Hand-over after the visit to a specialist maker of welding and handling cells, who sells through dealers.

They need a six-axis collaborative robot arm on a pedestal trolley. Small workshops will move it from bench to bench. Their own control cabinet and pendant go with it. Volume is 300 a year.

**Work**
- Payload 10 kg, reach 1.3 m from the shoulder axis to the last axis, also held straight out.
- Daily duty: two shifts of seam welding with a 3 kg torch. The seam is 800 mm long and lies 850 mm from the stand's centre. The tool face points down, 700 to 1,000 mm above the floor.
- Base and shoulder at least 100°/s, the other joints 150°/s.
- Base and last joint turn at least 300° each way.
- Repeatability ±0.1 mm.

**Stand**
- One person rolls it, arm folded, through a 950 mm doorway.
- It stands free on floors 10 mm out of level, and doesn't tip, even if power fails at full reach.
- Arm at most 45 kg, for two people to lift; everything together at most 220 kg.

**Connections and surroundings**
- 48 V DC from the cabinet, 500 W on average.
- Tool face to ISO 9409-1-50-4-M6 (four M6 on a 50 mm circle).
- IP54. No cables outside the arm, where a torch or sleeve could catch them.

**Safety**
- People work beside it, so it must sense a collision and stop.
- Two-channel stop, category 3 of ISO 13849-1.
- It holds its load when power fails, and a trapped person can be freed without power.

**Service and money**
- Dealers repair it on site with hand tools and want few kinds of spares.
- Factory cost, stand included, no more than €9,000.

## Design

**What full reach asks of the joints**

With 10 kg held level, the payload alone puts 10 × 9.81 × 1.307 = 128 N·m on the shoulder. My estimated link masses add about 143, so J2 carries 271 N·m. J3 carries about 120. Turning the tool outward puts the load 46 mm further out and adds 5 N·m to each. A wrist joint carries about 21 N·m, as the load is at most 173 mm off its axis.

The daily duty is milder. A 3 kg torch at the seam's ends is 0.93 m out and adds 27 N·m. Even with the links counted as fully stretched, J2 then carries 170 N·m.

**Three parallel axes and an offset wrist**

A four-axis arm would be cheaper but can't tilt a torch. A wrist with three crossing axes usually needs nested shafts or belts. I offset the wrist axes by 127 mm instead, so each joint is a complete drive on its own axis. Shoulder, elbow and first wrist axis are parallel, with links of 610 and 570 mm: 610 + 570 + 127 = 1,307 mm.

**Gears without backlash, in three sizes**

One arc minute of backlash is 0.38 mm at full reach, which rules out ordinary planetary gears. Strain wave gears have practically none, and their built-in crossed roller bearings carry the links.

One joint size throughout would suit the dealers best. But three large gears in the wrist weigh 7.1 kg more than small ones, and at about 1.2 m they add some 85 N·m. J2 would then exceed its gear's average limit of 281. Six sizes would multiply patterns and spares. I take three.

| | J1, J2 | J3 | J4 to J6 |
|---|---|---|---|
| Gear rated / average / peak, N·m | 178 / 281 / 450 | 87 / 140 / 200 | 31 / 51 / 70 |
| Ratio | 121 | 101 | 101 |
| Motor, N·m | 3.2 | 1.6 | 0.6 |
| Brake at the output, N·m | 411 | 252 | 61 |

Lifting at full stretch takes 276 / 121 = 2.3 N·m from J2's motor before gear losses, and J3's needs 125 / 101 = 1.2. That leaves 20 to 30 % for losses, so full stretch is no pose to work in all day. At 120°/s the large motor turns at 2,420 rpm; at 180°/s the others turn at 3,030.

**A drive stacked round a hollow axis**

From the output inward come flange, gear, motor, brake, encoders and driver board. A tube fixed to the output flange runs through gear, motor, brake and encoders and guides the harness up to the driver. Slip rings would allow endless turning, but nobody asks for that, and wires on the axis can twist by a turn each way.

The plugs set the bores. The larger power plug is 17.5 mm over its corners, so the large tube has an 18 mm bore. The smaller one is 11.4 mm and passes 12 and 13 mm bores. The tubes are ground steel, because grease seals run on them.

Each joint has one encoder on the motor and one on the output. Collisions are sensed from motor current and from the difference between the two. Torque sensors would feel lighter contact, but six of them work against the cost limit.

No fan draws in grinding dust. The power stage's heat goes through a soft pad and an aluminium block into the drive's frame and the housing.

**Housings and necks**

The housings are aluminium A356, sand cast. The room in the branch is wider than its mouth, so it needs a core that breaks out; a plain die can't draw it. Patterns also cost far less than dies for 300 to 900 castings a year. Walls are 4 to 5 mm, and the thicker cap lugs are chilled so that they freeze first. In the large housing the back of the branch's pocket leans 25° to feed the gear's ring.

Links and joints all meet in the same kind of neck: a spigot, a dowel that clocks it, an O-ring and radial screws under a silicone band. On the bench a straight driver reaches them all round. On the large neck, 271 N·m of bending puts about 271 / (10 × 0.068 / 2) = 800 N on the worst M5.

The caps are moulded ABS. Their seam slants by 20° and is lowest opposite the branch. There the rim lies below the brake's release lever and the signal plugs, so fingers reach both. A square cut at the same mean height would bury the large lever 11.5 mm deep. Opposite the branch each cap also has a 5 mm hole, level with the lever and closed by a red rubber plug. It is drilled, as moulding it would take a slide.

**Tubes between the joints**

The long links are 6061 tube, Ø110 × 4 and Ø86 × 3, with turned collars bonded into the ends. Welding would soften the tube and pull the spigots out of true. Stress is only about 8 MPa in either at full reach; stiffness sets the sections. The arm's flanges, collars and drive frames are turned from 6061, and motor shafts from C45 with ground seats.

**A stand that rolls but doesn't tip**

The shoulder axis lies 920 mm above the floor. At the seam's ends J4 is then 799 to 823 mm from it, well inside the 1,180 that the links span.

Outriggers would trip people, so the deck is the ballast: S235 plate, 880 mm square and 20 thick, about 119 kg. With feet 770 mm apart, the restoring moment is 222.5 × 9.81 × 0.385 = 840 N·m. A power cut at full speed with 10 kg is estimated to put 656 N·m on the floor; with a brake 25 % stronger that makes 656 × 1.25 = 820, if it grows in step. Feet 680 mm apart on an 820 mm deck would restore only about 690, and a 10 mm deck about 615.

Four castors carry the trolley, and four M16 levelling feet with handwheels lift it off them. The feet retract 20 mm clear of the floor. The cabinet must limit J1 and J2 to 350 N·m, and the tool to 1 m/s, while the trolley stands free.

**Supply, stopping and release**

500 W at 48 V is 10 A on average, but moments reach 35 A. The harness is therefore 4 mm² with 30 A plugs as far as J3, and 1.5 mm² with 15 A plugs from there to J6. Two stop lines run through every driver; either alone turns off the bridges and closes the brakes. To free someone, one pulls the plug out of a cap, supports the link, and lifts the red lever with a 3 mm steel key through the hole. The key is kept in the edge of the stand's top flange, screwed in by hand. Without the hole, up to six cap screws would have to come out first.

**Order of assembly and service**

The motor is built up in its cartridge and slid into the housing from the output end, followed by gear and flange. Encoders and driver go in from the cap end. Shoulder, and forearm with wrist, are coupled on the bench, then joined on the foot. Caps go on last. A driver board is changed under its cap; a gear or motor needs its neck opened as well.

**Check against the brief**

- Payload and reach: reach met at 1,307 mm. By estimate the arm holds 10 kg there. Moving 10 kg about there for long isn't shown yet: with the load's centre at the tool face, J2's 276 N·m is only 2 % under its average limit of 281, on estimated masses. The links must be weighed, and lightened if they take it over; 50 mm further out uses up J2's average limit. At full stretch J2 and J3 exceed their gears' rated torque and come close to the average limits, so it isn't a full-life duty. Larger gears don't fit these housings. The gear bearings' moment ratings are to be confirmed.
- Seam duty: reach met; J2's estimated 170 N·m, with the links counted at full stretch, is under the rated 178, and J3's 120 − 7 × 9.81 × 0.697 = 72 is under 87. Life to be tested.
- Speed: the drives give 120 and 180°/s. Missed on the free-standing trolley: 1 m/s allows base and shoulder their 100°/s only within 0.57 m, and 44°/s at 1.3 m. The elbow, 0.697 m from the last axis at full stretch, gets 82°/s instead of 150.
- Turning: ±360° at base and last joint, met; the harness's twisting life is to be tested.
- Repeatability: to be tested.
- Doorway: met, 880 mm against 950, with the folded arm inside the deck's edges. Rolling by one person on 50 mm wheels: to be tested; the deck has threads for a push handle, but there is no handle yet.
- Uneven floor: met, as the feet extend 63 mm.
- Tipping: static load met, about 280 N·m with the arm's sideways offset, against 840. The power cut leaves 22 % at the brake's rated torque, but only 2 % with a brake 25 % stronger, and must be tested; until then the 1 m/s limit stays. At the brake's rated torque the power cut also brings J2's gear to an estimated 447 N·m, against a peak of 450; a stronger brake would exceed that. J3's brake gives 252 N·m at the output, over its gear's peak of 200, so a power cut can overload that gear even at the rated torque.
- Mass: about 36.5 kg for the arm, met by estimate against 45. The estimated 212.5 with the stand is too near 220 to count as met before it is on the scales. That leaves 220 − 212.5 = 7.5 kg for their cabinet and pendant; if these ride along and weigh more, the limit is missed. The buyer has to tell us both; a lighter stand would also restore less than 840 N·m, so tipping would need a new sum.
- Supply: 48 V met; average power to be tested.
- Tool face: met, with four M6 on a 50 mm circle, a 63 mm rim and a 31.5 mm recess.
- IP54: to be tested. No outside cables on the arm: met.
- Collision sensing: to be tested; gear friction will hide light contact.
- Two-channel stop: provided; its category is to be assessed.
- Holding: met, with 411 N·m against 276 at J2. Release without power: provided, through a hole in each cap; the time it takes is to be tested.
- Service: three drive sizes, met. Hand tools are enough to change a drive, but its zero must then be set on a jig, so repair on site is partly missed.
- Cost: not costed; quotes for bought parts, castings and machining must be added up against the €9,000 before release. Three joint sizes, sand castings, a plain plate as ballast and no torque sensors serve it.

**To be done next**

None of this is in the model that follows; 1 to 3 hold up its release, as do the weighing and costing above.

1. Tipping and speed: get the brake's highest torque from its maker, and test the power cut with such a brake at full speed, so that the 1 m/s limit can go. If feet lift, cap the brake's torque.
2. J2's and J3's gears: get their maker's limits for a single shock. If the strongest brake exceeds one, cap that brake's torque.
3. Collision: measure contact forces against ISO/TS 15066. Where they are too high, slow the arm or add torque sensors, at a cost.
4. Rolling: add a push handle to the deck, clear of the folded wrist, that comes off before the arm works. The upper arm can come down level, 865 mm above the floor, and would hit a handle left standing, so work out where it is kept and how the controller knows that it is off.
5. Service: let the controller work out a new drive's zero without the jig, from an off-centre pointer on the tool face that touches a measured mark on the deck in several poses, and test its accuracy.

design.py (build123d, millimetres) builds the pieces and their assembly, and ends with product, the parts list, where each made piece names the folder of its shop programs. Its other words: bodies: what moves as one, the first standing still; joins: how the copies of a body hold; joints: a tree, each at 0 in the pose drawn; stops: copies that meet at the end of a range; couples: gears, screws, belts and cables; cables: drawn only; order: each copy with the way it comes from, and how far; show: about six seconds of the product at work; yearly: how many are made in a year; spec: the ratings, loads, sizes and flows of such a product; drives: what moves each axis; tools: tool points with their payload. Part 1 of 3:

FILE: design.py
"""Six-axis collaborative arm, 10 kg at 1.3 m, folded on its pedestal trolley."""

import math
from collections import namedtuple
from types import SimpleNamespace

from build123d import *


# ---------------------------------------------------------------- fits and standard sizes
SLIP, SPIGOT_PLAY = 0.04, 0.08  # play of a pilot in a turned bore and in a milled one, off the shaft
REGISTER = 0.01  # play of the fine-turned and ground pilots that centre wave generator and encoders (H6/h5)
PRESS, PIN_PRESS = 0.01, 0.02  # a ground shaft (k5) in a bearing's inner ring; a dowel in its reamed hole
PIN_PLAY, PIN_ROOM = 0.2, 1  # round a dowel that only clocks, and past its tip
BOND, SLEEVE_PLAY = 0.1, 0.3  # play of a bonded turned seat, and in the raw bore of a drawn tube
LEAD = 0.5  # lead-in chamfer
PITCH = {2.5: 0.45, 3: 0.5, 4: 0.7, 5: 0.8, 6: 1, 8: 1.25, 10: 1.5, 16: 2}
CLEAR = {2.5: 2.9, 3: 3.4, 4: 4.5, 5: 5.5, 6: 6.6, 8: 9, 10: 11}
HEAD = {2.5: 4.5, 3: 5.5, 4: 7, 5: 8.5, 6: 10, 8: 13, 10: 16}  # ISO 4762
KEY = {2.5: 2, 3: 2.5, 4: 3, 5: 4, 6: 5, 8: 6, 10: 8}
SUNK_HEAD, SUNK = 2.24, 0.3  # ISO 10642 head over the thread's size, and its depth under the surface
Bearing = namedtuple("Bearing", "number bore d width grams flange", defaults=(0,))
B6810, B6808, B6807 = Bearing(6810, 50, 65, 7, 52), Bearing(6808, 40, 52, 7, 33), Bearing(6807, 35, 47, 7, 29)
B6806, B6706, B6704 = Bearing(6806, 30, 42, 7, 26), Bearing(6706, 30, 37, 4, 8), Bearing(6704, 20, 27, 4, 6)
B6702, F6702 = Bearing(6702, 15, 21, 4, 3.6), Bearing("F6702", 15, 21, 4, 4, 0.8)

# ---------------------------------------------------------------- links and pose
UPPER_ARM, FOREARM = 610, 570  # J2 to J3, J3 to J4
FOLD = 24.6  # the forearm hangs this far off plumb
UPPER_D, UPPER_WALL = 110, 4
FORE_D, FORE_WALL = 86, 3
SLEEVE, SLEEVE_WALL = 35, 3.5  # a collar's bonded length inside its tube
FLARE, WRIST_FLARE, COLLAR_LIP = 21, 8, 2.5  # what shows of the shoulder collar, the wrist collar and the others
FLARE_COVE, WRIST_COVE = 10, 6  # the radii by which the two flares run into their tubes
BEND_R, BEND_IN, BEND_OUT, BEND_WALL = 65, 74, 67, 4.5  # elbow bend: centre line, legs toward J3 and the forearm

# ---------------------------------------------------------------- leads and plugs
# A socket with its plug in it: length along the lead, width, height. Each kind of lead has a plug that fits no other socket.
CONTROL_PLUG, BRAKE_PLUG, MOTOR_READER_PLUG, OUTPUT_READER_PLUG = (7, 12, 4.5), (4.5, 7, 5), (4.5, 9, 5), (4.5, 10.25, 5)
BUTTON_PLUG, TOOL_PLUG = (4, 5, 5), (5, 6.5, 5)  # their plugs, 4.6 and 6.4 over the corners, pass the core of an M8x1 hole
# The angled XT and MR power connectors, mated. hole: for a pin in the board; amps: for good, and twice that for seconds
Connector = namedtuple("Connector", "series length width height poles pitch hole amps")
XT30, XT60 = Connector("XT30", 18, 10.2, 5.2, 2, 5, 1.9, 15), Connector("XT60", 26, 15.5, 8.1, 2, 7.2, 2.7, 30)
MR30, MR60 = Connector("MR30", 18, 11.9, 5.3, 3, 3.5, 1.9, 15), Connector("MR60", 26, 20.5, 8.1, 3, 6, 2.7, 30)
SIGNAL_WIRE, SIGNAL_PITCH, WIRE_HEIGHT = 2, 1.25, 4  # a tie holds the harness so high over its seat
TIE_LENGTH, TIE_FOOT, TIE_PEG, TIE_BAND, TIE_INSET = 5, 6, 3, 0.8, 8  # inset: from the end of a collar's sleeve
CONTROL_TURN, CONTROL_BEND, CONTROL_FAN = 35, 4.2, 10  # behind a tie, the control wires swing aside to their plug
LEAD_SLEEVE = 5  # length of the sleeve in which a motor's wires leave it
# pole: the wire's place in its plug, in pitches from the middle. The screens of the two stop lines take the poles that part them from the rest.
Core = namedtuple("Core", "d colour pole")
STOP_A, STOP_B = Core(1.5, "white", -3), Core(1.5, "brown", 3)
LOGIC_RETURN, LOGIC, BUS = Core(1, "black", -2), Core(1, "blue", -1), Core(SIGNAL_WIRE, "green", 0.5)
# The harness, 4 mm2 as far as J3 and 1.5 mm2 to J6; the tool board takes neither motor supply nor stop lines.
# wire: its thickest; bend: its least radius; fan, turn: from a tie to the power plug, which stands to the other side
Loom = namedtuple("Loom", "name wire bend fan turn plug control")
HEAVY = Loom("Large", 3.6, 11, 13, 30, XT60, (STOP_A, LOGIC, BUS, STOP_B))
LIGHT = Loom("Small", 2.4, 8, 10, 25, XT30, HEAVY.control)
TOOL_LOOM = Loom("Tool", SIGNAL_WIRE, 6, 0, 0, None, (LOGIC_RETURN, LOGIC, BUS))
# The end of a run on a board: the place of its tie, and the angle by which its power plug is turned aside
RunEnd = namedtuple("RunEnd", "loom x y turn")

# ---------------------------------------------------------------- joints
# A joint's own frame: z along its axis toward the cap, x along the branch, the origin where the two cross.
SLANT = 20  # of the cap's seam
CAP_WALL, CAP_CROWN, CAP_BEAD, CAP_DRAFT = 2.5, 3, 1, 1
CAP_BOSS_WALL, CAP_FLOOR, CAP_WASHER, CAP_RIB = 1.8, 3, 0.5, 1.5
CAP_POST, CAP_POST_BORE, CAP_POST_PRESS = 5, 3.2, 0.08  # brass sleeves, pressed into the cap, take the screws' force past the plastic
CAP_POSTS = {18: 12, 35: 30, 40: 35, 45: 40}  # the sleeve's length for each length of screw
CAP_SEAT, CAP_SEAT_DEPTH, CAP_THREAD, CAP_LUG_R, CAP_LUG = 5.3, 2.5, 7, 4.5, 13  # the sleeves stand in counterbored lugs of the housing
GASKET, GASKET_FITTED, CAP_GAP, CAP_REBATE = 3, 2, 0.6, 0.4  # closed-cell foam, squeezed by a third in a rebate behind the bead
CORD, GROOVE_DEPTH, GROOVE_WIDTH = 1.5, 1.2, 2  # O-rings, squeezed by a fifth
BAND_WALL, BAND_GAP, BAND_STRETCH = 2, 0.5, 0.85  # a band's radius is moulded so much under its neck's
NECK_GAP, NECK_LIP = 1, 6  # running gap at a neck's end, and the shoulder inside it
SEAL_SECTION, SEAL_WIDTH, SEAL_LIP, SEAL_PRESS = 4, 5, 0.6, 0.2  # with the interference of its lip and of its rim
SEAL_CONE, SEAL_CONE_DROP = 3.5, 1  # the 16 degree cone that leads the output flange into its seal
PILOT, BRIM, CUP_WALL = 2, 4, 0.8  # length of a pilot; the flexspline's brim and cup
SPRING_GAP = 1  # fitted height of the wave spring
RETAINER, NIP, SHAFT_SEAL = 2.5, 0.2, 4  # the front bearing stands NIP proud: 0.05 to 0.23 with a ring of 0/-0.12 in a seat of +-0.03
CLIP, CLIP_WALL, CLIP_GROOVE, LAND_RELIEF = 1, 2, 0.5, 0.1  # the shaft's retaining ring; the seal's land lies under the bearing's seat
LEVER, LEVER_TAB, LEVER_HEEL, LEVER_PIN = 1.5, 12, 5, 2.5  # the brake's hand release: thickness, width of its tab, heel to pull pin
RELEASE_HOLE, RELEASE_PLUG = 5, 8  # the hole in each cap for the release key, and the head of the rubber plug that closes it
RING_WIDTH, READER, READER_GAP, READER_SCREWS, RING_SCREW = 5, 3.5, 0.5, 15, (2.5, 5)  # encoders
PLATE, PLATE_PILOT, BOARD = 4, 1.5, 1.6
BOARD_PILLAR, PILLAR_STUD, PILLAR_FLATS = 12, 7, 5.5  # M3 spacers
HEAT_BLOCK, GAP_PAD = 10, 2.5  # under the power stage; the board squeezes the pad to 2
MOTOR_AT, LOWER_READER_AT, UPPER_READER_AT, RING_SCREW_AT = 90, 180, 192, 265
SIGNALS_AT, SIGNAL_ROW = 180, (-14, -5.5, 12.5)  # sockets of brake, lower and upper read head, where the cap comes lowest
BRAKE_LEAD_Y, BOARD_EAR = -10, 3  # the brake's lead leaves beside its lever; the driver reaches so far past the pins of a power socket
WRIST_FUSE = LIGHT.plug.amps  # slow, on J3's driver, where harness and plugs get smaller


def joint_size(**sizes):
    """One size of joint, with the levels along its axis worked out from the output to the cap.

    mouth, branch, top, seam: from the origin to the output end, the branch's shoulder, the cap's crown and the middle of its seam.
    cap_screws: the angle and length of each. legs, window: height of the brake plate's four legs, and the gap between them.
    rated, average, peak: the gear's rated torque, and its limits for the average and the repeated peak torque. amps: the motor's peak current, rms.
    gear_lead: the chamfer at the mouth of the gear's seat, where that seat is no wider than the output flange that turns in it.
    pocket_lean: the back of the branch's pocket leans so far, which thickens the wall that feeds the gear's ring as the casting freezes.
    """
    j = SimpleNamespace(**sizes)
    j.r = j.d / 2
    j.neck_r, j.neck, j.throat_r = j.r - BAND_WALL, j.band - NECK_GAP, j.spigot / 2 - j.rim
    j.reach = j.mouth + j.band  # to the output flange's seat
    j.z_web = j.z_gear - j.web
    j.z_race = j.z_gear + j.spline_width + 2
    j.z_back = j.z_gear + j.gear_length
    j.z_front = j.z_back - PILOT + RETAINER
    j.z_seal = j.z_front - 2 - SHAFT_SEAL
    j.z_ring = j.z_back + j.front.width + 2
    j.z_stack = j.z_ring + 1 + j.end_turns
    j.z_end = j.z_stack + j.stack + j.end_turns + 1 + PILOT
    j.z_brake = j.z_end + j.end_plate
    j.z_rear = j.z_brake - 2 - SPRING_GAP - j.rear.width
    j.z_plate = j.z_brake + j.legs
    j.z_top = j.z_plate + PLATE
    j.z_tail = j.z_plate - READER - READER_GAP
    j.brake_width = j.z_tail - RING_WIDTH - 1 - j.z_brake
    j.z_board = j.z_top + BOARD_PILLAR
    j.z_tube = j.z_web + 2.5
    j.tube_length = j.z_top + READER + READER_GAP + RING_WIDTH + LEAD - j.z_tube
    j.z_guide = j.z_plate + j.guide.flange
    j.z_nose = j.z_seal - 1.5
    j.z_hub = j.z_nose - j.hub_screw[1] + 2 * j.hub_screw[0]
    j.tail_d, j.flats, j.tip_d = j.rear.bore - 0.5, j.rear.bore - 2, j.rear.bore - 2.5
    j.gear_pilot, j.retainer_d = j.spline_d + 3, j.front.d + 20
    j.pillar_r, j.board_r = (j.cartridge_d + j.stator_d) / 4, j.cartridge_d / 2
    j.drop_r = j.r - j.wall - j.branch_loom.wire / 2 - 2.2  # where the harness runs down beside the drive
    j.tube_bend = j.tube_bore / 2 + 3
    j.ties = [RunEnd(j.tube_loom, -j.tube_bend - 1.5, 0, HEAVY.turn if j.tube_loom is HEAVY else 0),
              RunEnd(j.branch_loom, min(j.drop_r - j.branch_loom.bend - 1.5, j.board_r - 4), j.drop_y, j.branch_loom.turn)]
    j.z_wires = j.z_board + BOARD + WIRE_HEIGHT
    j.rise_y = j.motor_y + 3 * j.phase_wire  # where the motor's wires rise past the flat of plate and driver
    j.notch = 2 * math.ceil(1.5 * j.phase_wire + 0.5)  # for the three side by side
    j.flat_y = math.floor(j.rise_y - 1.5 * j.phase_wire)
    j.signal_x = round(math.sqrt(j.board_r ** 2 - (SIGNAL_ROW[-1] + OUTPUT_READER_PLUG[1] / 2) ** 2) - 2)
    return j


LARGE = joint_size(
    name="Large", d=149.5,  # goes between the jaws of a 150 vise
    mouth=83, branch=83, blend=81, band=22,
    top=98, seam=61, cap_round=33, cap_screw_r=65, cap_recess=6.4, cap_screws={30: 18, 90: 35, 150: 45, 210: 45, 270: 35, 330: 18},
    wall=5, bulkhead=14, pocket=45, pocket_lean=25, spigot=136, rim=10, neck_screws=10, neck_screw=(5, 12), dowel=(4, 8),
    gear_size=32, ratio=121, gear_d=142, gear_lead=0, z_gear=-73, gear_length=46, gear_pcd=132, gear_screw=(5, 45), pitch_d=82,
    spline_d=110, spline_width=20, spline_pcd=100, spline_screw=(5, 20), web=10,
    hub_pcd=41, hub_screw=(4, 16), nose_d=30, nose_seal=4, seal_d=58, shaft_bore=25, front=B6810, rear=B6807, guide=B6704,
    cartridge_d=118, stator_d=102, stator_bore=66, rotor_bore=44, stack=25, end_turns=6, end_plate=5, retainer_screw=(3, 8),
    brake_d=88, brake_pcd=76, brake_screw=(3, 20), ring_d=52, legs=30, window=52, block=(66, 20),
    lead_r=45, phase_wire=2.5, motor_y=49, motor_plug=MR60, tube_d=22, tube_bore=18, drop_y=0, tube_loom=HEAVY, branch_loom=HEAVY,
    watts=800, motor_nm=3.2, brake_nm=3.4, preload=100, rated=178, average=281, peak=450, speed=120, amps=30,
    gear_grams=2940, stator_grams=1050, rotor_grams=330, brake_grams=670)
MEDIUM = joint_size(
    name="Medium", d=117, mouth=66, branch=63, blend=61, band=15,
    top=91, seam=55, cap_round=15, cap_screw_r=50.5, cap_recess=8, cap_screws={90: 35, 210: 45, 330: 18},
    wall=4, bulkhead=10, pocket=26, pocket_lean=0, spigot=103, rim=8, neck_screws=10, neck_screw=(4, 12), dowel=(3, 8),
    gear_size=25, ratio=101, gear_d=110, gear_lead=0, z_gear=-57, gear_length=34, gear_pcd=102, gear_screw=(4, 35), pitch_d=64,
    spline_d=85, spline_width=14, spline_pcd=77, spline_screw=(4, 16), web=9,
    hub_pcd=33, hub_screw=(3, 14), nose_d=23, nose_seal=3, seal_d=47, shaft_bore=19, front=B6808, rear=B6806, guide=B6702,
    cartridge_d=90, stator_d=76, stator_bore=50, rotor_bore=36, stack=24, end_turns=5, end_plate=5, retainer_screw=(3, 8),
    brake_d=70, brake_pcd=60, brake_screw=(3, 16), ring_d=44, legs=25, window=40, block=(48, 15),
    lead_r=33, phase_wire=2, motor_y=38, motor_plug=MR30, tube_d=17, tube_bore=13, drop_y=0, tube_loom=LIGHT, branch_loom=HEAVY,
    watts=500, motor_nm=1.6, brake_nm=2.5, preload=80, rated=87, average=140, peak=200, speed=180, amps=19,
    gear_grams=1310, stator_grams=520, rotor_grams=160, brake_grams=315)
SMALL = joint_size(
    name="Small", d=95, mouth=60, branch=55, blend=51, band=12,
    top=68, seam=35.5, cap_round=15, cap_screw_r=38.5, cap_recess=7, cap_screws={15: 18, 135: 40, 255: 35},
    wall=4, bulkhead=8, pocket=22, pocket_lean=0, spigot=80, rim=8, neck_screws=8, neck_screw=(3, 12), dowel=(3, 8),
    gear_size=17, ratio=101, gear_d=80, gear_lead=1, z_gear=-53, gear_length=26, gear_pcd=74, gear_screw=(3, 25), pitch_d=44,
    spline_d=60, spline_width=11, spline_pcd=54, spline_screw=(3, 14), web=8,
    hub_pcd=25.5, hub_screw=(2.5, 12), nose_d=21, nose_seal=3, seal_d=37, shaft_bore=15.6, front=B6706, rear=B6704, guide=F6702,
    cartridge_d=66, stator_d=52, stator_bore=36, rotor_bore=26, stack=16, end_turns=4, end_plate=4, retainer_screw=(2.5, 8),
    brake_d=50, brake_pcd=43, brake_screw=(2.5, 16), ring_d=32, legs=25, window=28, block=(32, 12),
    lead_r=22.5, phase_wire=1.4, motor_y=29.5, motor_plug=MR30, tube_d=15, tube_bore=12, drop_y=-1.5, tube_loom=LIGHT, branch_loom=LIGHT,
    watts=190, motor_nm=0.6, brake_nm=0.6, preload=30, rated=31, average=51, peak=70, speed=180, amps=7,
    gear_grams=570, stator_grams=160, rotor_grams=50, brake_grams=147)

# ---------------------------------------------------------------- tool end, down from the seat of J6's flange
TOOL_RIM, TOOL_FLARE, TOOL_NECK, TOOL_NECK_D = 3, 9, 22, 77
TRIM_D, TRIM_WIDTH, TRIM_BORE = 81, 4, 75
TOOL_FLOOR, TOOL_PILOT, TOOL_PCD, TRIM_PLAY = 6, 40, 54, 0.1
TOOL_D, TOOL_BACK, TOOL_STEP, TOOL_FACE = 78, TOOL_NECK + TRIM_WIDTH, 40, 46
ISO_RIM, ISO_RECESS, ISO_RECESS_DEPTH, ISO_PCD = 63, 31.5, 6.5, 50  # ISO 9409-1-50-4-M6
TOOL_PORT_Z, BUTTONS_AT, TOOL_SOCKET_AT, TOOL_PORT_LENGTH = 15, (42, -42), 223, 7
TOOL_BOARD_D, TOOL_NOTCH_R, TOOL_PILLAR_R, TOOL_DOWEL = 62, 7, 15, (4, 8)
PIGTAIL_BEND, PIGTAIL_TURN = 6, 110  # the loop of a button's or the tool socket's lead
TOOL_BOARD_Z = -TOOL_BACK + PILOT + BOARD_PILLAR

# ---------------------------------------------------------------- foot
FOOT_D, FOOT_RIM, FOOT_HEIGHT, FOOT_FLAT, FOOT_PCD = 204, 15, 65, 80, 170
FOOT_POCKET, FOOT_POCKET_R, FOOT_SEAT, FOOT_SEAT_D = 48, 21, 14, 16.4
FOOT_NICHE = 19  # the two bolts at the flat stand in niches that open on to it
FOOT_SLOT, FOOT_SLOT_HEIGHT, FOOT_SLOT_R = 88, 4, 3
FOOT_WALL, FLAT_WALL, FOOT_FLOOR, FOOT_DOWELS = 7, 11, 10, [(53, -77), (-77, 53)]
SOCKET_BOSS, SOCKET_Z, SOCKET_HOLE, SOCKET_SCREWS = 56, 32, 22, 36
SOCKET_GASKET, SOCKET_GASKET_FITTED, SOCKET_TAIL, SOCKET_CLAMP = 1, 0.8, 10, 14
EARTH_Y, EARTH_Z, EARTH_BOSS, LUG, LUG_LENGTH = 30, 24, 14, 0.8, 15
CAST_DRAFT, CAST_ROUND = 1.5, 2.5

# ---------------------------------------------------------------- trolley
DECK, DECK_THICK, DECK_CORNER, DECK_TOP = 880, 20, 45, 95
JACK_SPAN, JACK_TOP, JACK_THREAD, PAD_D, SOLE = 770, 178, 140, 50, 3
HANDLE_X, ANCHOR_X, ANCHOR_D = 275, 105, 22  # in line with the feet: two M8 for a push handle, and a hole for a floor anchor
KEY_PIN_D, KEY_PIN, KEY_THREAD, KEY_Y = 3, 32, 6, 25  # the release key, kept in the top flange's edge by its M6 thread
HANDWHEEL_Z, HANDWHEEL_D, HANDWHEEL_HUB, SET_SCREW_Z = 158, 80, 32, 9
NUT_D, NUT_BODY, NUT_LENGTH, NUT_PCD = 60, 28, 34, 44
NUT_RING_D, NUT_RING = 84, 10  # welded under the deck
CASTOR_SPAN, CASTOR_HOLES, CASTOR_D, CASTOR_DROP, CASTOR_TRAIL = 540, 46, 50, 47, 18
COLUMN_D, COLUMN_WALL, COLUMN_LENGTH = 168, 6, 580
BASE_FLANGE_D, BASE_FLANGE, BASE_PCD, FLANGE_BORE = 280, 20, 240, 120
TOP_D, TOP_FLATS, TOP_FLANGE, ADAPTER, TOP_PCD = 304, 294, 25, 30, 220
TOP_RECESS, TOP_RECESS_DEPTH, TOP_DOWELS_AT, TOP_JACKS_AT, TOP_CHAMFER = 18, 11, 40, 78, 1
MOUNT = DECK_TOP + BASE_FLANGE + COLUMN_LENGTH + TOP_FLANGE + ADAPTER

UP = (Align.CENTER, Align.CENTER, Align.MIN)
DOWN = (Align.CENTER, Align.CENTER, Align.MAX)
FLIP = Rot(180, 0, 0)


# ================================================================ features that many pieces share
# Holes run along -z of their places. kind: "drill", "tap" or "ream"; sink: a countersink's diameter.
Holes = namedtuple("Holes", "places d depth kind blind sink pitch", defaults=("drill", False, 0, None))
Cove = namedtuple("Cove", "r z radius")  # a rounded inside corner of a half section


def circle_of(radius, count, z, start=0, turn=Location()):
    return [Rot(0, 0, start + 360 * k / count) * Pos(radius, 0, z) * turn for k in range(count)]


def radial(radius, count, z):
    return circle_of(radius, count, z, 180 / count, Rot(0, 90, 0))


def square_of(side, z):
    return [Pos(x * side / 2, y * side / 2, z) for x, y in ((1, 1), (-1, 1), (-1, -1), (1, -1))]


def first_drill(holes):
    """Diameter and full depth of the drill that goes ahead of a tap or reamer."""
    if holes.kind == "tap":
        pitch = holes.pitch or PITCH[holes.d]
        return round(holes.d - pitch, 2), holes.depth + 3 * pitch
    return round(holes.d) - 0.15 if holes.kind == "ream" else holes.d, holes.depth


def locating_holes(places, d, depth, **more):
    """For two dowels: the first locates, the second clocks."""
    return [Holes(places[:1], d + PIN_PRESS, depth, "ream", **more), Holes(places[1:], d + PIN_PLAY, depth, **more)]


def drill(*patterns):
    """Cuts hole patterns into the part that is being built."""
    for holes in patterns:
        r, sink = holes.d / 2, holes.sink / 2
        wall = [(sink, 0.5), (sink, 0), (r, r - sink)] if sink else [(r, 0.5)]
        core, deep = first_drill(holes)
        floor = [(core / 2, -holes.depth), (core / 2, -deep), (0, -deep - 0.3 * core)] if holes.blind else [(0, -holes.depth)]
        cutter = turned(list(dict.fromkeys([(0, 0.5), *wall, (r, -holes.depth), *floor])))
        with Locations(*holes.places):
            add(cutter, mode=Mode.SUBTRACT)


def chamfered(corners):
    """A half section (r, z); a third number chamfers that corner."""
    points = []
    for k, (r, z, *size) in enumerate(corners):
        if not any(size):
            points.append((r, z))
            continue
        for other in (corners[k - 1], corners[(k + 1) % len(corners)]):
            share = size[0] / math.dist((r, z), other[:2])
            points.append((r + (other[0] - r) * share, z + (other[1] - z) * share))
    return points


def half_section(corners):
    sharp = [corner[:2] if isinstance(corner, Cove) else corner for corner in corners]
    face = Face(Wire.make_polygon([(r, 0, z) for r, z in chamfered(sharp)]))
    for cove in (corner for corner in corners if isinstance(corner, Cove)):
        face = face.fillet_2d(cove.radius, face.vertices().sort_by_distance((cove.r, 0, cove.z))[:1])
    return face


def turned(corners):
    return Solid.revolve(half_section(corners), 360, Axis.Z)


def ring_section(inner, outer, low, high):
    return [(inner, low), (outer, low), (outer, high), (inner, high)]


def lathe_part(corners, *patterns, groove=None):
    with BuildPart() as piece:
        revolve(half_section(corners), Axis.Z)
        if groove:
            revolve(half_section(groove), Axis.Z, mode=Mode.SUBTRACT)
        drill(*patterns)
    return piece.part


def tube(d, bore, length):
    with BuildPart() as piece:
        with BuildSketch():
            Circle(d / 2)
            Circle(bore / 2, mode=Mode.SUBTRACT)
        extrude(amount=length)
    return piece.part


# ================================================================ the coupling between two links
# A spigot enters a neck and stops on its shoulder (z = 0). A dowel clocks it, an O-ring seals it, and radial screws under the band hold it
def neck_section(j):
    return [(j.spigot / 2, 0), (j.neck_r, 0), (j.neck_r, j.neck), (j.spigot / 2, j.neck, LEAD)]


def dowel_place(j):
    return Pos(j.throat_r + j.rim / 2, 0, 0)


def groove_z(j):
    return j.neck - GROOVE_WIDTH


def spigot_groove(j, seat=0):
    z = seat + groove_z(j)
    return ring_section(j.spigot / 2 - GROOVE_DEPTH, j.spigot / 2, z - GROOVE_WIDTH / 2, z + GROOVE_WIDTH / 2)


def neck_holes(j, port):
    d = j.neck_screw[0]
    return [Holes([port * p for p in radial(j.neck_r, j.neck_screws, j.neck / 2)], CLEAR[d], j.neck_r - j.spigot / 2 + 1, sink=SUNK_HEAD * d + 2 * SUNK),
            Holes([port * dowel_place(j)], j.dowel[0] - PIN_PRESS, j.dowel[1] / 2, "ream", True)]


def spigot_holes(j, seat=Location()):
    return [Holes([seat * p for p in radial(j.spigot / 2, j.neck_screws, j.neck / 2)], j.neck_screw[0], j.rim + 0.5, "tap", sink=j.neck_screw[0] + LEAD),
            Holes([seat * dowel_place(j) * FLIP], j.dowel[0] + PIN_PLAY, j.dowel[1] / 2 + PIN_ROOM, blind=True)]


def band_section(j):
    """As moulded: stretched on, it stands as far above the housing as it lies under it here."""
    inner, outer, width = j.neck_r - BAND_STRETCH, j.r - BAND_STRETCH / 2, j.band - BAND_GAP
    return [(inner, 0), (outer, 0, 0.4), (outer, width, 0.4), (inner, width)]


def band(j):
    return lathe_part(band_section(j))


# ================================================================ housing and cap
def seam_plane(j):
    return Plane(Pos(0, 0, j.seam) * Rot(0, -SLANT, 0))


def seam_ellipse(r):
    return r / math.cos(math.radians(SLANT)), r


def branch_port(j):
    return Plane((j.branch, 0, 0), x_dir=(0, 0, 1), z_dir=(1, 0, 0)).location


def tee(r, blend, low, high, branch):
    """A barrel that flows into a branch of the same size through two quarter bends."""
    with BuildPart() as body:
        with BuildSketch(Plane.XZ):
            with BuildLine():
                Line((0, blend), (0, -blend))
                RadiusArc((0, -blend), (blend, 0), blend)
                RadiusArc((blend, 0), (0, blend), blend)
            make_face()
        extrude(amount=r, both=True)
        with BuildSketch(Plane.XY.offset(-blend)):
            Circle(r)
            Rectangle(r, 2 * r, align=(Align.MAX, Align.CENTER), mode=Mode.INTERSECT)
        extrude(amount=2 * blend)
        for side in (-1, 1):
            with BuildSketch(Plane.XY.offset(side * blend)):
                with BuildLine():
                    ThreePointArc((0, -r), (r, 0), (0, r))
                    Line((0, r), (0, -r))
                make_face()
            revolve(axis=Axis((blend, 0, side * blend), (0, -side, 0)), revolution_arc=90)
        for plane, end in ((Plane.XY.offset(-low), low), (Plane.XY.offset(blend), high), (Plane.YZ.offset(blend), branch)):
            with BuildSketch(plane):
                Circle(r)
            extrude(amount=end - blend)
    return body.part


def cap_seats(j):
    """The floor of the counterbore in which each of the cap's posts stands."""
    spots = [Rot(0, 0, angle) * Pos(j.cap_screw_r, 0) for angle in j.cap_screws]
    return [spot * Pos(0, 0, round(j.seam + (spot.position.X - CAP_SEAT / 2) * math.tan(math.radians(SLANT)) - CAP_SEAT_DEPTH, 1)) for spot in spots]


def cap_lugs(j):
    """A lug on the wall under the seam for each cap screw. Each fans out away from the parting, so that the core leaves its box"""
    lugs = []
    for seat in cap_seats(j):
        x, y, z = seat.position
        middle = math.degrees(math.atan2(abs(y), abs(x)))
        flanks = [math.radians(angle) for angle in (max(middle - 30, 2), max(middle + 30, 95))]
        corners = [(x, y), *((x + math.copysign(20, x) * math.cos(a), y + math.copysign(20, y) * math.sin(a)) for a in flanks)]
        with BuildPart(mode=Mode.PRIVATE) as lug:
            with BuildSketch(Plane.XY.offset(z - CAP_LUG)):
                Polygon(*corners, align=None)
                offset(amount=CAP_LUG_R)
            extrude(amount=2 * j.d, dir=(0, 0, 1))
            fillet(lug.edges().group_by(Axis.Z)[0], CAST_ROUND)
        lugs.append(lug.part)
    return lugs


def housing_room(j, throat_r, throat_end):
    """The cored room behind the gear's seat and in the branch"""
    floor, lip = j.z_ring + j.bulkhead, j.branch - NECK_LIP
    back, lean = 0.55 * j.r, (floor + j.pocket) * math.tan(math.radians(j.pocket_lean))
    with BuildPart() as room:
        add(tee(j.r - j.wall, j.blend, j.mouth, j.top + 40, j.branch))
        with BuildSketch(Plane.XZ) as step:
            Polygon((-j.d, floor), (back, floor), (back + lean, -j.pocket), (lip, -j.pocket), (lip, 2 * j.d), (-j.d, 2 * j.d), align=None)
            fillet([v for v in step.vertices() if v.X > 0], 4)
        extrude(amount=j.d, both=True, mode=Mode.INTERSECT)
        fillet(room.edges(Select.NEW), CAST_ROUND)
        add(cap_lugs(j), mode=Mode.SUBTRACT)
        with BuildSketch(Plane.YZ.offset(lip - 4.5)):
            Circle(throat_r)
        extrude(amount=4.5 + NECK_LIP + throat_end)
        with Locations((0, 0, floor)):
            Cylinder(j.gear_d / 2 + 4, j.d, rotation=(0, 0, 180), align=DOWN, mode=Mode.SUBTRACT)
    return room.part


def housing_bores(j):
    """Diameter and floor of the seal's seat, the gear's seat and the way for the motor"""
    return [(j.spigot + 2 * SEAL_SECTION, SEAL_WIDTH + LEAD - j.mouth), (j.gear_d, j.z_ring), (j.cartridge_d + 1.5, j.z_ring + j.bulkhead + 1)]


def gear_screws(j, z):
    return circle_of(j.gear_pcd / 2, 12, z, 15, FLIP)


def housing_holes(j):
    return [Holes(gear_screws(j, j.z_ring), j.gear_screw[0], j.bulkhead + 0.5, "tap"), *neck_holes(j, branch_port(j))]


def cap_holes(j):
    return Holes(cap_seats(j), 3, CAP_THREAD, "tap", True)


def housing(j):
    (seal, z_seal), (gear, z_gear), (way, z_way) = housing_bores(j)
    with BuildPart() as casting:
        add(tee(j.r, j.blend, j.mouth, j.top, j.branch))
        split(bisect_by=seam_plane(j), keep=Keep.BOTTOM)
        add(branch_port(j) * turned(neck_section(j)))
        add(housing_room(j, j.throat_r, 1), mode=Mode.SUBTRACT)
        revolve(half_section([(0, -j.mouth), (seal / 2 + LEAD, -j.mouth), (seal / 2, LEAD - j.mouth), (seal / 2, z_seal), (gear / 2, z_seal, j.gear_lead),
                              (gear / 2, z_gear), (way / 2, z_gear), (way / 2, z_way), (0, z_way)]), Axis.Z, mode=Mode.SUBTRACT)
        with Locations(*cap_seats(j)):
            Cylinder(CAP_SEAT / 2, CAP_SEAT, align=UP, mode=Mode.SUBTRACT)
        drill(*housing_holes(j), cap_holes(j))
    return casting.part


def cap_body(j, wall=0):
    """The cap's outside, or with a wall the room in it. Each row is a circle that leans: (x, z) at the deep side, (x, z) at the branch."""
    slope, lean = math.tan(math.radians(SLANT)), math.tan(math.radians(CAP_DRAFT))
    rim = j.seam + CAP_GAP / math.cos(math.radians(SLANT))
    r, top = j.r - wall, j.top - wall
    edge = top - CAP_CROWN

    def along_seam(radius, above):
        return -radius, rim + above - radius * slope, radius, rim + above + radius * slope

    skirt = [along_seam(r, -1), along_seam(r - 0.05, 2)] if wall else [along_seam(r + CAP_BEAD, 0), along_seam(r + CAP_BEAD - 0.1, 1.8), along_seam(r, 2.8)]
    deep, shallow = j.cap_round - wall, min(edge - skirt[-1][3] - 1, j.cap_round - wall)
    left, right = -r + (edge - skirt[-1][1]) * lean, r - (edge - skirt[-1][3]) * lean
    crown_left, crown_right = left + deep, right - max(shallow, 8 - wall)
    middle, z_crown = (crown_left + crown_right) / 2, edge + CAP_CROWN / 3
    shoulder = [(left - deep * lean, edge - deep, right + shallow * lean, edge - shallow), (left, edge - 0.5, right, edge + 0.5), (crown_left, z_crown, crown_right, z_crown)]
    strips = [([a, b], (1, 1)) for a, b in zip(skirt, [*skirt[1:], shoulder[0]])] + [(shoulder, (1, 0.7, 1))]
    faces = []
    for rows, weights in strips:
        for along, side in ((1, 1), (-1, 1), (-1, -1), (1, -1)):
            poles = [[((x0 + x1 + u * (x1 - x0)) / 2, v * (x1 - x0) / 2, (z0 + z1 + u * (z1 - z0)) / 2) for u, v in ((along, 0), (along, side), (0, side))]
                     for x0, z0, x1, z1 in rows]
            faces.append(Face.make_bezier_surface(poles, [[w, w * math.sqrt(0.5), w] for w in weights]))
    crown = Edge.make_tangent_arc((middle, 0, top), (1, 0, 0), (crown_right, 0, z_crown))
    faces.append(Face.revolve(crown, 360, Axis((middle, 0, 0), (0, 0, 1))))
    faces.append(Face(Wire([f.edges().sort_by(Axis((0, 0, 0), seam_plane(j).z_dir))[0] for f in faces[:4]])))
    return Solid(Shell(faces))


def cap_posts(j):
    """Each post's seat, and its height up to the floor of the screw's recess."""
    return [(seat, CAP_POSTS[length]) for seat, length in zip(cap_seats(j), j.cap_screws.values())]


def cap_room(j):
    """The hollow of the cap and the gasket's rebate, less the bosses round the screws' heads and the webs that tie them to the skirt."""
    boss = j.cap_recess / 2 + CAP_BOSS_WALL
    web = CAP_RIB if j.r - CAP_WALL - j.cap_screw_r - boss > 2 else 2 * boss - 2
    with BuildPart() as room:
        add(cap_body(j, CAP_WALL))
        for seat, height in cap_posts(j):
            with BuildSketch(Plane(seat).offset(height - CAP_FLOOR)):
                Circle(boss)
                Rectangle(15, web + 0.5, align=(Align.MIN, Align.CENTER))
            extrude(amount=25, taper=-CAP_DRAFT, mode=Mode.SUBTRACT)
        with BuildSketch(seam_plane(j).offset(-2)):
            with Locations((-2 * math.tan(math.radians(SLANT)), 0)):
                Ellipse(*seam_ellipse(j.r - CAP_REBATE))
        extrude(amount=(GASKET_FITTED + 2) / math.cos(math.radians(SLANT)), dir=(0, 0, 1))
    return room.part


def cap_recesses(j):
    r, hole = j.cap_recess / 2, (CAP_POST - CAP_POST_PRESS) / 2
    pin = turned([(0, -CAP_FLOOR), (hole, -CAP_FLOOR), (hole, 0), (r, 0), (r + 0.3, 20), (0, 20)])
    return [seat * Pos(0, 0, height) * pin for seat, height in cap_posts(j)]


def release_port(j):
    """The place of the release key's hole: opposite the branch, level with the underside of the brake's lever."""
    return Pos(-j.r, 0, j.z_brake + j.brake_width) * Rot(0, -90, 0)


def cap(j):
    with BuildPart() as cover:
        add(cap_body(j))
        add(cap_room(j), mode=Mode.SUBTRACT)
        add(cap_recesses(j), mode=Mode.SUBTRACT)
        drill(Holes([release_port(j)], RELEASE_HOLE, CAP_WALL + 1))
    return cover.part


def gasket_rims(j):
    """Half axes of its outer and inner edge."""
    return seam_ellipse(j.r - CAP_REBATE - 0.3), seam_ellipse(j.r - j.wall)


def gasket(j):
    outer, inner = gasket_rims(j)
    with BuildPart() as seal:
        with BuildSketch():
            Ellipse(*outer)
            Ellipse(*inner, mode=Mode.SUBTRACT)
        extrude(amount=GASKET)
    return seal.part


# ================================================================ made parts of a drive
def bush_seat(j):
    """Radius of the holes in output flange and driver that take a cable bush."""
    return j.tube_bore / 2 + 0.75


def output_flange_section(j):
    """It enters the fitted seal by its inner end, so the lip meets only the cone and its own track, never the groove or the screw holes."""
    r, rim, seat = (j.spigot - SPIGOT_PLAY) / 2, j.z_gear + PILOT, j.tube_d / 2
    return [(bush_seat(j), j.z_web, 0.3), (j.throat_r, j.z_web), (j.throat_r, -j.reach, LEAD), (r, -j.reach, 0.8), (r, rim - SEAL_CONE), (r - SEAL_CONE_DROP, rim, 0.3),
            (j.spline_d / 2, rim, LEAD), (j.spline_d / 2, j.z_gear), (seat, j.z_gear, LEAD), (seat, j.z_tube), (bush_seat(j), j.z_tube)]


def spline_screws(j, z):
    return circle_of(j.spline_pcd / 2, 12, z, 15, FLIP)


def spline_dowel(j):
    return Pos(j.spline_pcd / 2, 0, j.z_gear)


def output_flange_holes(j):
    """The pilot alone centres it on the gear, whose dowel only clocks it. Twelve 12.9 screws carry the torque: M5 at 8 N m, M4 at 4, M3 at 1.8."""
    return [Holes(spline_screws(j, j.z_web), CLEAR[j.spline_screw[0]], j.web + 0.5), *spigot_holes(j, Pos(0, 0, -j.reach)),
            Holes([spline_dowel(j)], j.dowel[0] + PIN_PLAY, j.dowel[1] / 2, blind=True)]


def output_flange(j):
    return lathe_part(output_flange_section(j), *output_flange_holes(j), groove=spigot_groove(j, -j.reach))


def cable_tube_section(j, stock=0):
    """Ground all over for the grease seal, which a 15 degree cone leads on; the journal takes bearing and encoder ring."""
    r, journal, shoulder = (j.tube_d - SLIP) / 2 + stock, (j.guide.bore - REGISTER) / 2 + stock, j.z_plate - j.z_tube
    if j.guide.flange:  # this bearing stops on its own flange, so the tube needs no shoulder, and its bore is the wider
        end = [(r, shoulder - 1.5), (journal, shoulder), (journal, j.tube_length - 1.5), (journal - 0.4, j.tube_length)]
    else:
        end = [(r, shoulder - 1.5), (r - 0.4, shoulder), (journal, shoulder), (journal, j.tube_length, 0.3 + stock)]
    return [(j.tube_bore / 2, 0), (r, 0, LEAD + stock), *end, (j.tube_bore / 2, j.tube_length)]


def cable_tube(j):
    return lathe_part(cable_tube_section(j))


def cartridge_section(j):
    """Its spigot enters the flexspline's brim, and is turned in one chucking with the front bearing's seat."""
    flange, spigot, seat, z_seat = (j.gear_d - SPIGOT_PLAY) / 2, (j.gear_pilot - REGISTER) / 2, j.front.d / 2, j.z_front + j.front.width
    return [(seat, j.z_front + NIP, LEAD), (j.retainer_d / 2, j.z_front + NIP), (j.retainer_d / 2, j.z_back - PILOT, LEAD), (spigot, j.z_back - PILOT, LEAD),
            (spigot, j.z_back), (flange, j.z_back, LEAD), (flange, j.z_ring, LEAD), (j.cartridge_d / 2, j.z_ring), (j.cartridge_d / 2, j.z_end, LEAD),
            (j.stator_d / 2, j.z_end, LEAD), (j.stator_d / 2, j.z_stack), (j.stator_d / 2 - 1, j.z_stack), (j.stator_d / 2 - 1, j.z_ring),
            (seat - 1.4, j.z_ring), (seat - 1.4, z_seat), (seat, z_seat)]


def pillars(j, z):
    return circle_of(j.pillar_r, 4, z, 45)


def end_screws(j, z):
    return circle_of(j.pillar_r, 4, z, 16)


def retainer_screws(j, z):
    return circle_of(j.front.d / 2 + 5, 4, z, 0, FLIP)


def cartridge_holes(j):
    return [Holes(gear_screws(j, j.z_back), CLEAR[j.gear_screw[0]], j.z_ring - j.z_back + 0.5), Holes(end_screws(j, j.z_end), 3, 9.5, "tap", True),
            Holes(retainer_screws(j, j.z_front), j.retainer_screw[0], j.z_ring - j.z_front + 0.5, "tap")]


def cartridge(j):
    return lathe_part(cartridge_section(j), *cartridge_holes(j))


def retainer_section(j):
    """Bears on the front bearing's outer ring alone, and carries the seal of the motor shaft.

    Its four screws, at 0.4 N m (M2.5: 0.25), clamp the ring with about 2000 N (1500), against a thrust of the gear of 282 N at most.
    """
    bore, seat, rim, z_face = inner_ring_r(j.front) + 1, j.seal_d / 2, (j.retainer_d - SLIP) / 2, j.z_front - RETAINER
    return [(seat, j.z_seal - LEAD, LEAD), (seat + 1.2, j.z_seal - LEAD), (seat + 1.2, z_face), (rim, z_face, 0.3), (rim, j.z_front, 0.3),
            (bore, j.z_front), (bore, j.z_seal + SHAFT_SEAL), (seat, j.z_seal + SHAFT_SEAL)]


def retainer_holes(j):
    d = j.retainer_screw[0]
    return [Holes(retainer_screws(j, j.z_front - RETAINER), CLEAR[d], RETAINER + 0.5, sink=SUNK_HEAD * d)]


def retainer(j):
    return lathe_part(retainer_section(j), *retainer_holes(j))


def inner_ring_r(bearing):
    return bearing.bore / 2 + 0.15 * (bearing.d - bearing.bore)


def shaft_seats(j):
    """Diameter, start and end of what is ground: the wave generator's pilot, the seal's land, and the front and rear bearing's seats."""
    z_groove = j.z_front - CLIP / 2
    return [(j.nose_d - REGISTER, j.z_nose - 3.5, j.z_nose), (j.front.bore - LAND_RELIEF, j.z_nose, z_groove),
            (j.front.bore + PRESS, z_groove, j.z_front + j.front.width), (j.rear.bore + PRESS, j.z_rear, j.z_rear + j.rear.width + 1)]


def motor_shaft_section(j, stock=0):
    """stock: left on the seats for grinding."""
    (nose, z_nose, _), (land, _, z_groove), (front, _, z_collar), (rear, _, z_seat) = ((d / 2 + stock, *span) for d, *span in shaft_seats(j))
    collar, shoulder, magnet, tip = j.front.bore / 2 + 1, j.rear.bore / 2 + 1, (j.rotor_bore - BOND) / 2, (j.tip_d - SLIP) / 2
    z_magnet, z_tip = j.z_stack + j.stack, j.z_tail - RING_WIDTH
    land, relief = (front, []) if stock else (land, [(land, z_groove), (front, z_groove)])
    return [(j.shaft_bore / 2, z_nose), (nose, z_nose, LEAD + stock), (nose, j.z_nose), (land - 0.5 - stock, j.z_nose), (land, j.z_nose + 1.4 * (1 + 2 * stock)),
            *relief, (front, z_collar), (collar, z_collar), (collar, j.z_stack), (magnet, j.z_stack), (magnet, z_magnet, LEAD), (shoulder, z_magnet), (shoulder, j.z_rear),
            (rear, j.z_rear), (rear, z_seat - 1), (j.tail_d / 2, z_seat), (j.tail_d / 2, z_tip, 0.3), (tip, z_tip), (tip, j.z_tail, 0.3), (j.shaft_bore / 2, j.z_tail)]


def clip_groove(j):
    return ring_section(j.front.bore / 2 - CLIP_GROOVE, j.front.bore / 2 + 1, j.z_front - CLIP - 0.05, j.z_front)


def hub_screws(j, z):
    return circle_of(j.hub_pcd / 2, 4, z, 45, FLIP)


def motor_shaft_holes(j):
    return [Holes(hub_screws(j, j.z_nose), j.hub_screw[0], 2 * j.hub_screw[0] + 1.5, "tap", True)]


def motor_shaft(j):
    with BuildPart() as shaft:
        revolve(half_section(motor_shaft_section(j)), Axis.Z)
        revolve(half_section(clip_groove(j)), Axis.Z, mode=Mode.SUBTRACT)
        with Locations(*circle_of(j.flats / 2 + 2, 2, j.z_brake + 1)):  # two flats drive the brake disc
            Box(4, j.tail_d, j.legs, align=UP, mode=Mode.SUBTRACT)
        drill(*motor_shaft_holes(j))
    return shaft.part

def brake_plate_section(j):
    """The motor's end shield. Its rim rises round the brake, and centres the encoder plate."""
    seat, pilot, recess, z_floor = j.rear.d / 2, (j.stator_d - REGISTER) / 2, (j.brake_d + SLIP) / 2, j.z_rear + j.rear.width + SPRING_GAP
    z_rim = j.z_plate + PLATE_PILOT
    return [(seat - 2, z_floor), (seat, z_floor), (seat, j.z_rear, LEAD), (seat + 3, j.z_rear), (seat + 3, j.z_end - PILOT), (pilot, j.z_end - PILOT, LEAD),
            (pilot, j.z_end), (j.cartridge_d / 2, j.z_end), (j.cartridge_d / 2, z_rim, 0.3), (j.stator_d / 2, z_rim, 0.3), (j.stator_d / 2, j.z_brake + 1.5),
            (recess, j.z_brake + 1.5, 0.3), (recess, j.z_brake), (seat - 2, j.z_brake)]


def brake_screws(j, z):
    return circle_of(j.brake_pcd / 2, 3, z, SIGNALS_AT)


def lead_place(j, z):
    return Rot(0, 0, MOTOR_AT) * Pos(j.lead_r, 0, z)


def brake_plate_holes(j):
    return [Holes(end_screws(j, j.z_brake), CLEAR[3], j.end_plate + 0.5), Holes(brake_screws(j, j.z_brake), j.brake_screw[0], j.end_plate + PILOT + 0.5, "tap"),
            Holes(pillars(j, j.z_plate + PLATE_PILOT), 3, 6, "tap", True)]


def brake_plate(j):
    with BuildPart() as shield:
        revolve(half_section(brake_plate_section(j)), Axis.Z)
        with Locations(Pos(0, 0, j.z_brake), Pos(0, 0, j.z_brake) * Rot(0, 0, 90)):  # windows for the leads leave four legs
            Box(j.d, j.window, 2 * j.legs, align=UP, mode=Mode.SUBTRACT)
        with BuildSketch(Plane(lead_place(j, j.z_brake) * Pos(j.r / 2, 0))):  # the motor's wires leave by this notch, under the brake
            SlotCenterToCenter(j.r, j.notch)
        extrude(amount=-j.end_plate - PILOT, mode=Mode.SUBTRACT)
        drill(*brake_plate_holes(j))
    return shield.part


def reader_screws(j, z):
    return [Pos(j.lead_r - 1.5, side * READER_SCREWS / 2, z) for side in (-1, 1)]


def block_place(j):
    return Pos(0, j.ring_d / 2 + 1 + j.block[1] / 2)


def block_screws(j, z):
    return [Pos(side * 0.3 * j.block[0], j.ring_d / 2 + 5, z) * FLIP for side in (-1, 1)]


def encoder_plate_section(j):
    seat, pilot = j.guide.d / 2, (j.stator_d - REGISTER) / 2
    return [(seat, 0, 0.3), (pilot, 0, 0.3), (pilot, PLATE_PILOT), (j.board_r, PLATE_PILOT), (j.board_r, PLATE, 0.3), (seat, PLATE, 0.3)]


def encoder_plate_holes(j):
    readers = [Rot(0, 0, angle) * p for angle in (LOWER_READER_AT, UPPER_READER_AT) for p in reader_screws(j, PLATE)]
    return [Holes(pillars(j, PLATE), 3.2, PLATE + 0.5), Holes(readers, 2.5, PLATE + 0.5, "tap"), Holes(block_screws(j, 0), CLEAR[3], PLATE + 0.5)]


def encoder_plate(j):
    with BuildPart() as plate:
        revolve(half_section(encoder_plate_section(j)), Axis.Z)
        split(bisect_by=Plane.ZX.offset(j.flat_y), keep=Keep.BOTTOM)
        drill(*encoder_plate_holes(j))
    return plate.part


def plate_part(outline, thickness, *patterns):
    with BuildPart() as plate:
        extrude(outline, amount=thickness)
        drill(*patterns)
    return plate.part


def heat_block_holes(j):
    return [Holes(block_screws(j, 0), 3, HEAT_BLOCK + 0.5, "tap")]


def heat_block(j):
    with BuildPart() as block:
        with Locations(block_place(j)):
            Box(*j.block, HEAT_BLOCK, align=UP)
        drill(*heat_block_holes(j))
    return block.part


def gap_pad_outline(j):
    with BuildSketch() as outline:
        with Locations(block_place(j)):
            Rectangle(*j.block)
    return outline.sketch


def gap_pad(j):
    return plate_part(gap_pad_outline(j), GAP_PAD)


def power_cores(loom):
    return (Core(loom.wire, "red", -0.5), Core(loom.wire, "black", 0.5)) if loom.plug else ()


def power_place(end):
    """Where the wires enter the power plug behind a tie; its x points back along them."""
    half = Rot(0, 0, end.turn / 2)
    return Pos(end.x, end.y + end.loom.wire - ribbon_width(end.loom) / 2) * half * Pos(-end.loom.fan, 0) * half


def control_swing(end):
    """The tie's place, swung round the bend that the control wires take behind it."""
    pivot = ribbon_width(end.loom) / 2 + CONTROL_BEND
    return Pos(end.x, end.y + pivot) * Rot(0, 0, -CONTROL_TURN) * Pos(0, -pivot)


def control_place(end):
    """The middle of the control socket, into which the logic wire runs straight."""
    cores = end.loom.control
    logic = ribbon_width(end.loom) / 2 - sum(core.d for core in cores[cores.index(LOGIC):]) + LOGIC.d / 2
    return control_swing(end) * Pos(-CONTROL_FAN - CONTROL_PLUG[0] / 2, logic - LOGIC.pole * SIGNAL_PITCH)


def socket_pins(kind, place):
    return Holes([place * Pos(kind.hole / 2 - kind.length, (k - (kind.poles - 1) / 2) * kind.pitch, BOARD) for k in range(kind.poles)], kind.hole, 2)


def power_pins(end):
    return socket_pins(end.loom.plug, power_place(end))


def tie_hole(end):
    return Holes([Pos(end.x, end.y, BOARD)], TIE_PEG, 2)


def motor_socket_place(j):
    return Rot(0, 0, MOTOR_AT) * Pos(j.motor_y, 0)


def motor_pins(j):
    return socket_pins(j.motor_plug, motor_socket_place(j))


def driver_outline(j):
    """Round, with a flat for the motor's wires. The small one has an ear under the power socket of the tube's run."""
    kind = j.tube_loom.plug
    with BuildSketch() as outline:
        Circle(j.board_r)
        with Locations(power_place(j.ties[0])):
            RectangleRounded(kind.length + BOARD_EAR, kind.width + BOARD_EAR, 2, align=(Align.MAX, Align.CENTER))
        if roots := [v for v in outline.vertices() if v.X < 0 and abs(Vector(v).length - j.board_r) < 0.01]:
            fillet(roots, 1.5)
        Circle(bush_seat(j), mode=Mode.SUBTRACT)
        with Locations((0, j.flat_y)):
            Rectangle(j.d, j.r, align=(Align.CENTER, Align.MIN), mode=Mode.SUBTRACT)
    return outline.sketch


def driver_board(j):
    return plate_part(driver_outline(j), BOARD, Holes(pillars(j, BOARD), 3.2, 2), motor_pins(j), *map(power_pins, j.ties), *map(tie_hole, j.ties))


# ================================================================ links
def collar_section(j, tube_d, wall, shown, cove=0):
    """Spigot, the part that shows, and the sleeve that is bonded into the tube."""
    spigot, sleeve, z_tube = (j.spigot - SPIGOT_PLAY) / 2, tube_d / 2 - wall - SLEEVE_PLAY / 2, j.band + shown
    bore = tube_d / 2 - wall - SLEEVE_WALL
    outside = [(j.r, j.band + 1.5), Cove(tube_d / 2, z_tube - 0.6 * cove, cove), (tube_d / 2, z_tube)] if cove else [(j.r, z_tube, 1)]
    inside = [(bore, j.band + (8 if shown == FLARE else -2)), (j.throat_r, j.band - 2)]
    return [(j.throat_r, 0, LEAD), (spigot, 0, 0.8), (spigot, j.band), (j.r, j.band, 0.4), *outside,
            (sleeve, z_tube), (sleeve, z_tube + SLEEVE, 1), (bore, z_tube + SLEEVE, LEAD), *inside]


SHOULDER_COLLAR = collar_section(LARGE, UPPER_D, UPPER_WALL, FLARE, FLARE_COVE)
ELBOW_COLLAR = collar_section(MEDIUM, UPPER_D, UPPER_WALL, COLLAR_LIP)
FOREARM_COLLAR = collar_section(MEDIUM, FORE_D, FORE_WALL, COLLAR_LIP)
WRIST_COLLAR = collar_section(SMALL, FORE_D, FORE_WALL, WRIST_FLARE, WRIST_COVE)
UPPER_LENGTH = UPPER_ARM - LARGE.branch - LARGE.band - FLARE - MEDIUM.branch - MEDIUM.band - COLLAR_LIP
FORE_LENGTH = FOREARM - BEND_OUT - MEDIUM.band - SMALL.branch - SMALL.band - COLLAR_LIP - WRIST_FLARE
BEND_PORTS = Pos(0, 0, BEND_IN) * Rot(0, 0, 180), Plane((BEND_OUT, 0, 0), x_dir=(0, 0, -1), z_dir=(1, 0, 0)).location


def sleeve_end(section):
    """Bore radius, outer radius and height of the end of a collar's sleeve."""
    top = max(corner[1] for corner in section)
    return *sorted(corner[0] for corner in section if corner[1] == top), top


def collar_tie(section):
    """The seat of the harness's tie in the sleeve."""
    bore, _, top = sleeve_end(section)
    return Pos(math.sqrt(bore ** 2 - (TIE_FOOT / 2) ** 2), 0, top - TIE_INSET) * Rot(0, -90, 0)


def collar_holes(j, section):
    _, sleeve, top = sleeve_end(section)
    return [*spigot_holes(j), Holes([Pos(sleeve, 0, top - TIE_INSET) * Rot(0, 90, 0)], TIE_PEG, SLEEVE_WALL + 1, sink=TIE_PEG + 4)]


def collar(j, section):
    return lathe_part(section, *collar_holes(j, section), groove=spigot_groove(j))


def make_shoulder_collar():
    return collar(LARGE, SHOULDER_COLLAR)


def make_elbow_collar():
    return collar(MEDIUM, ELBOW_COLLAR)


def make_forearm_collar():
    return collar(MEDIUM, FOREARM_COLLAR)


def make_wrist_collar():
    return collar(SMALL, WRIST_COLLAR)


def make_upper_tube():
    return tube(UPPER_D, UPPER_D - 2 * UPPER_WALL, UPPER_LENGTH)


def make_forearm_tube():
    return tube(FORE_D, FORE_D - 2 * FORE_WALL, FORE_LENGTH)


def bend_body(r, past=0):
    """A quarter bend whose straight legs end so far past the two shoulders."""
    with BuildPart() as body:
        with BuildSketch(Plane.XY.offset(BEND_R)):
            Circle(r)
        revolve(axis=Axis((BEND_R, 0, BEND_R), (0, -1, 0)), revolution_arc=90)
        ends = body.faces().filter_by(GeomType.PLANE).sort_by(Axis.X)
        extrude(ends[0], amount=BEND_IN + past - BEND_R)
        extrude(ends[1], amount=BEND_OUT + past - BEND_R)
    return body.part


def bend_room(throat_r, throat_end):
    with BuildPart() as room:
        add(bend_body(MEDIUM.r - BEND_WALL))
        for port in BEND_PORTS:
            split(bisect_by=Plane(port).offset(-NECK_LIP), keep=Keep.BOTTOM)
        fillet(room.faces().filter_by(GeomType.PLANE).edges(), CAST_ROUND)
        with BuildSketch(*[Plane(port).offset(-NECK_LIP) for port in BEND_PORTS]):
            Circle(throat_r)
        extrude(amount=NECK_LIP + throat_end)
    return room.part


def elbow_bend_holes():
    return [holes for port in BEND_PORTS for holes in neck_holes(MEDIUM, port)]


def make_elbow_bend():
    with BuildPart() as bend:
        add(bend_body(MEDIUM.r))
        add([port * turned(neck_section(MEDIUM)) for port in BEND_PORTS])
        add(bend_room(MEDIUM.throat_r, 1), mode=Mode.SUBTRACT)
        drill(*elbow_bend_holes())
    return bend.part


# ================================================================ foot
FOOT_PORT, EARTH_PLACE = Pos(0, 0, FOOT_HEIGHT) * Rot(0, 0, -90), Pos(0, EARTH_Y, EARTH_Z)


def foot_pockets(inset, z):
    """Two corner pockets and two niches for the bolts, with draft; with an inset."""
    depth = FOOT_HEIGHT + 25
    spread = inset + depth * math.tan(math.radians(CAST_DRAFT))
    with BuildPart() as pockets:
        with BuildSketch(Plane.XY.offset(z + depth)):
            with Locations(*square_of(2 * (FOOT_POCKET - spread) + 100, 0)[0 if inset else 2:]):
                RectangleRounded(100, 100, FOOT_POCKET_R + spread)
            if not inset:
                with Locations(*[Pos(0, 25) * Pos(bolt.position) for bolt in foot_bolts(0)[:2]]):
                    SlotCenterToCenter(50, FOOT_NICHE + 2 * spread, rotation=90)
        extrude([-face for face in pockets.pending_faces], amount=depth, taper=CAST_DRAFT)
    return pockets.part


def foot_body(stock=0):
    """The flared outside with the socket's boss; stock is left on the sole and on the flat."""
    lean = math.tan(math.radians(CAST_DRAFT))
    with BuildPart() as body:
        revolve(half_section([(0, -stock), (FOOT_D / 2 + stock * lean, -stock), (FOOT_D / 2 - FOOT_RIM * lean, FOOT_RIM),
                              (LARGE.r, FOOT_HEIGHT), (0, FOOT_HEIGHT)]), Axis.Z)
        with BuildSketch(Plane.XY.offset(FOOT_RIM)):
            with Locations((0, FOOT_FLAT - 10)):
                Rectangle(SOCKET_BOSS, 40)
        extrude(amount=FOOT_HEIGHT - FOOT_RIM - 1, taper=CAST_DRAFT)
        add(foot_pockets(0, FOOT_RIM + 0.5), mode=Mode.SUBTRACT)
        split(bisect_by=Plane((0, FOOT_FLAT + stock, FOOT_HEIGHT / 2), z_dir=(0, 1, lean if stock else 0)), keep=Keep.BOTTOM)
    return body.part


def foot_room():
    """The hollow under the neck"""
    lean = math.tan(math.radians(CAST_DRAFT))
    with BuildPart() as room:
        revolve(half_section([(0, FOOT_FLOOR), (FOOT_D / 2 - FOOT_WALL - 2, FOOT_FLOOR), (FOOT_D / 2 - FOOT_WALL - 2, FOOT_RIM),
                              (LARGE.r - FOOT_WALL + 1, FOOT_HEIGHT - NECK_LIP), (0, FOOT_HEIGHT - NECK_LIP)]), Axis.Z)
        add(foot_pockets(FOOT_WALL, -6), mode=Mode.SUBTRACT)
        split(bisect_by=Plane((0, FOOT_FLAT - FLAT_WALL, 0), z_dir=(0, 1, lean)), keep=Keep.BOTTOM)
        fillet([edge for edge in room.edges() if abs(edge.center().Z - FOOT_RIM) > 0.1 and edge.is_interior is False], CAST_ROUND)
        with BuildSketch(Plane(EARTH_PLACE).offset(2)):  # boss of the earth screw
            Circle(EARTH_BOSS / 2)
        extrude(amount=-EARTH_Z, mode=Mode.SUBTRACT)
        fillet(room.edges(Select.NEW), CAST_ROUND)
    return room.part


SOCKET_PLACE = Plane((0, FOOT_FLAT, SOCKET_Z), x_dir=(1, 0, 0), z_dir=(0, 1, 0)).location


def foot_bolts(z):
    return circle_of(FOOT_PCD / 2, 4, z, 45)


def sole_holes():
    return [Holes([p * FLIP for p in foot_bolts(0)], CLEAR[8], FOOT_RIM + 1), *locating_holes([Pos(x, y) * FLIP for x, y in FOOT_DOWELS], 6, 7, blind=True)]


def socket_holes():
    return [Holes([SOCKET_PLACE], SOCKET_HOLE, FLAT_WALL + 3), Holes([SOCKET_PLACE * p for p in circle_of(SOCKET_SCREWS / 2, 2, 0)], 3, 6, "tap", True)]


def earth_hole():
    return Holes([EARTH_PLACE], 4, 9, "tap", True)
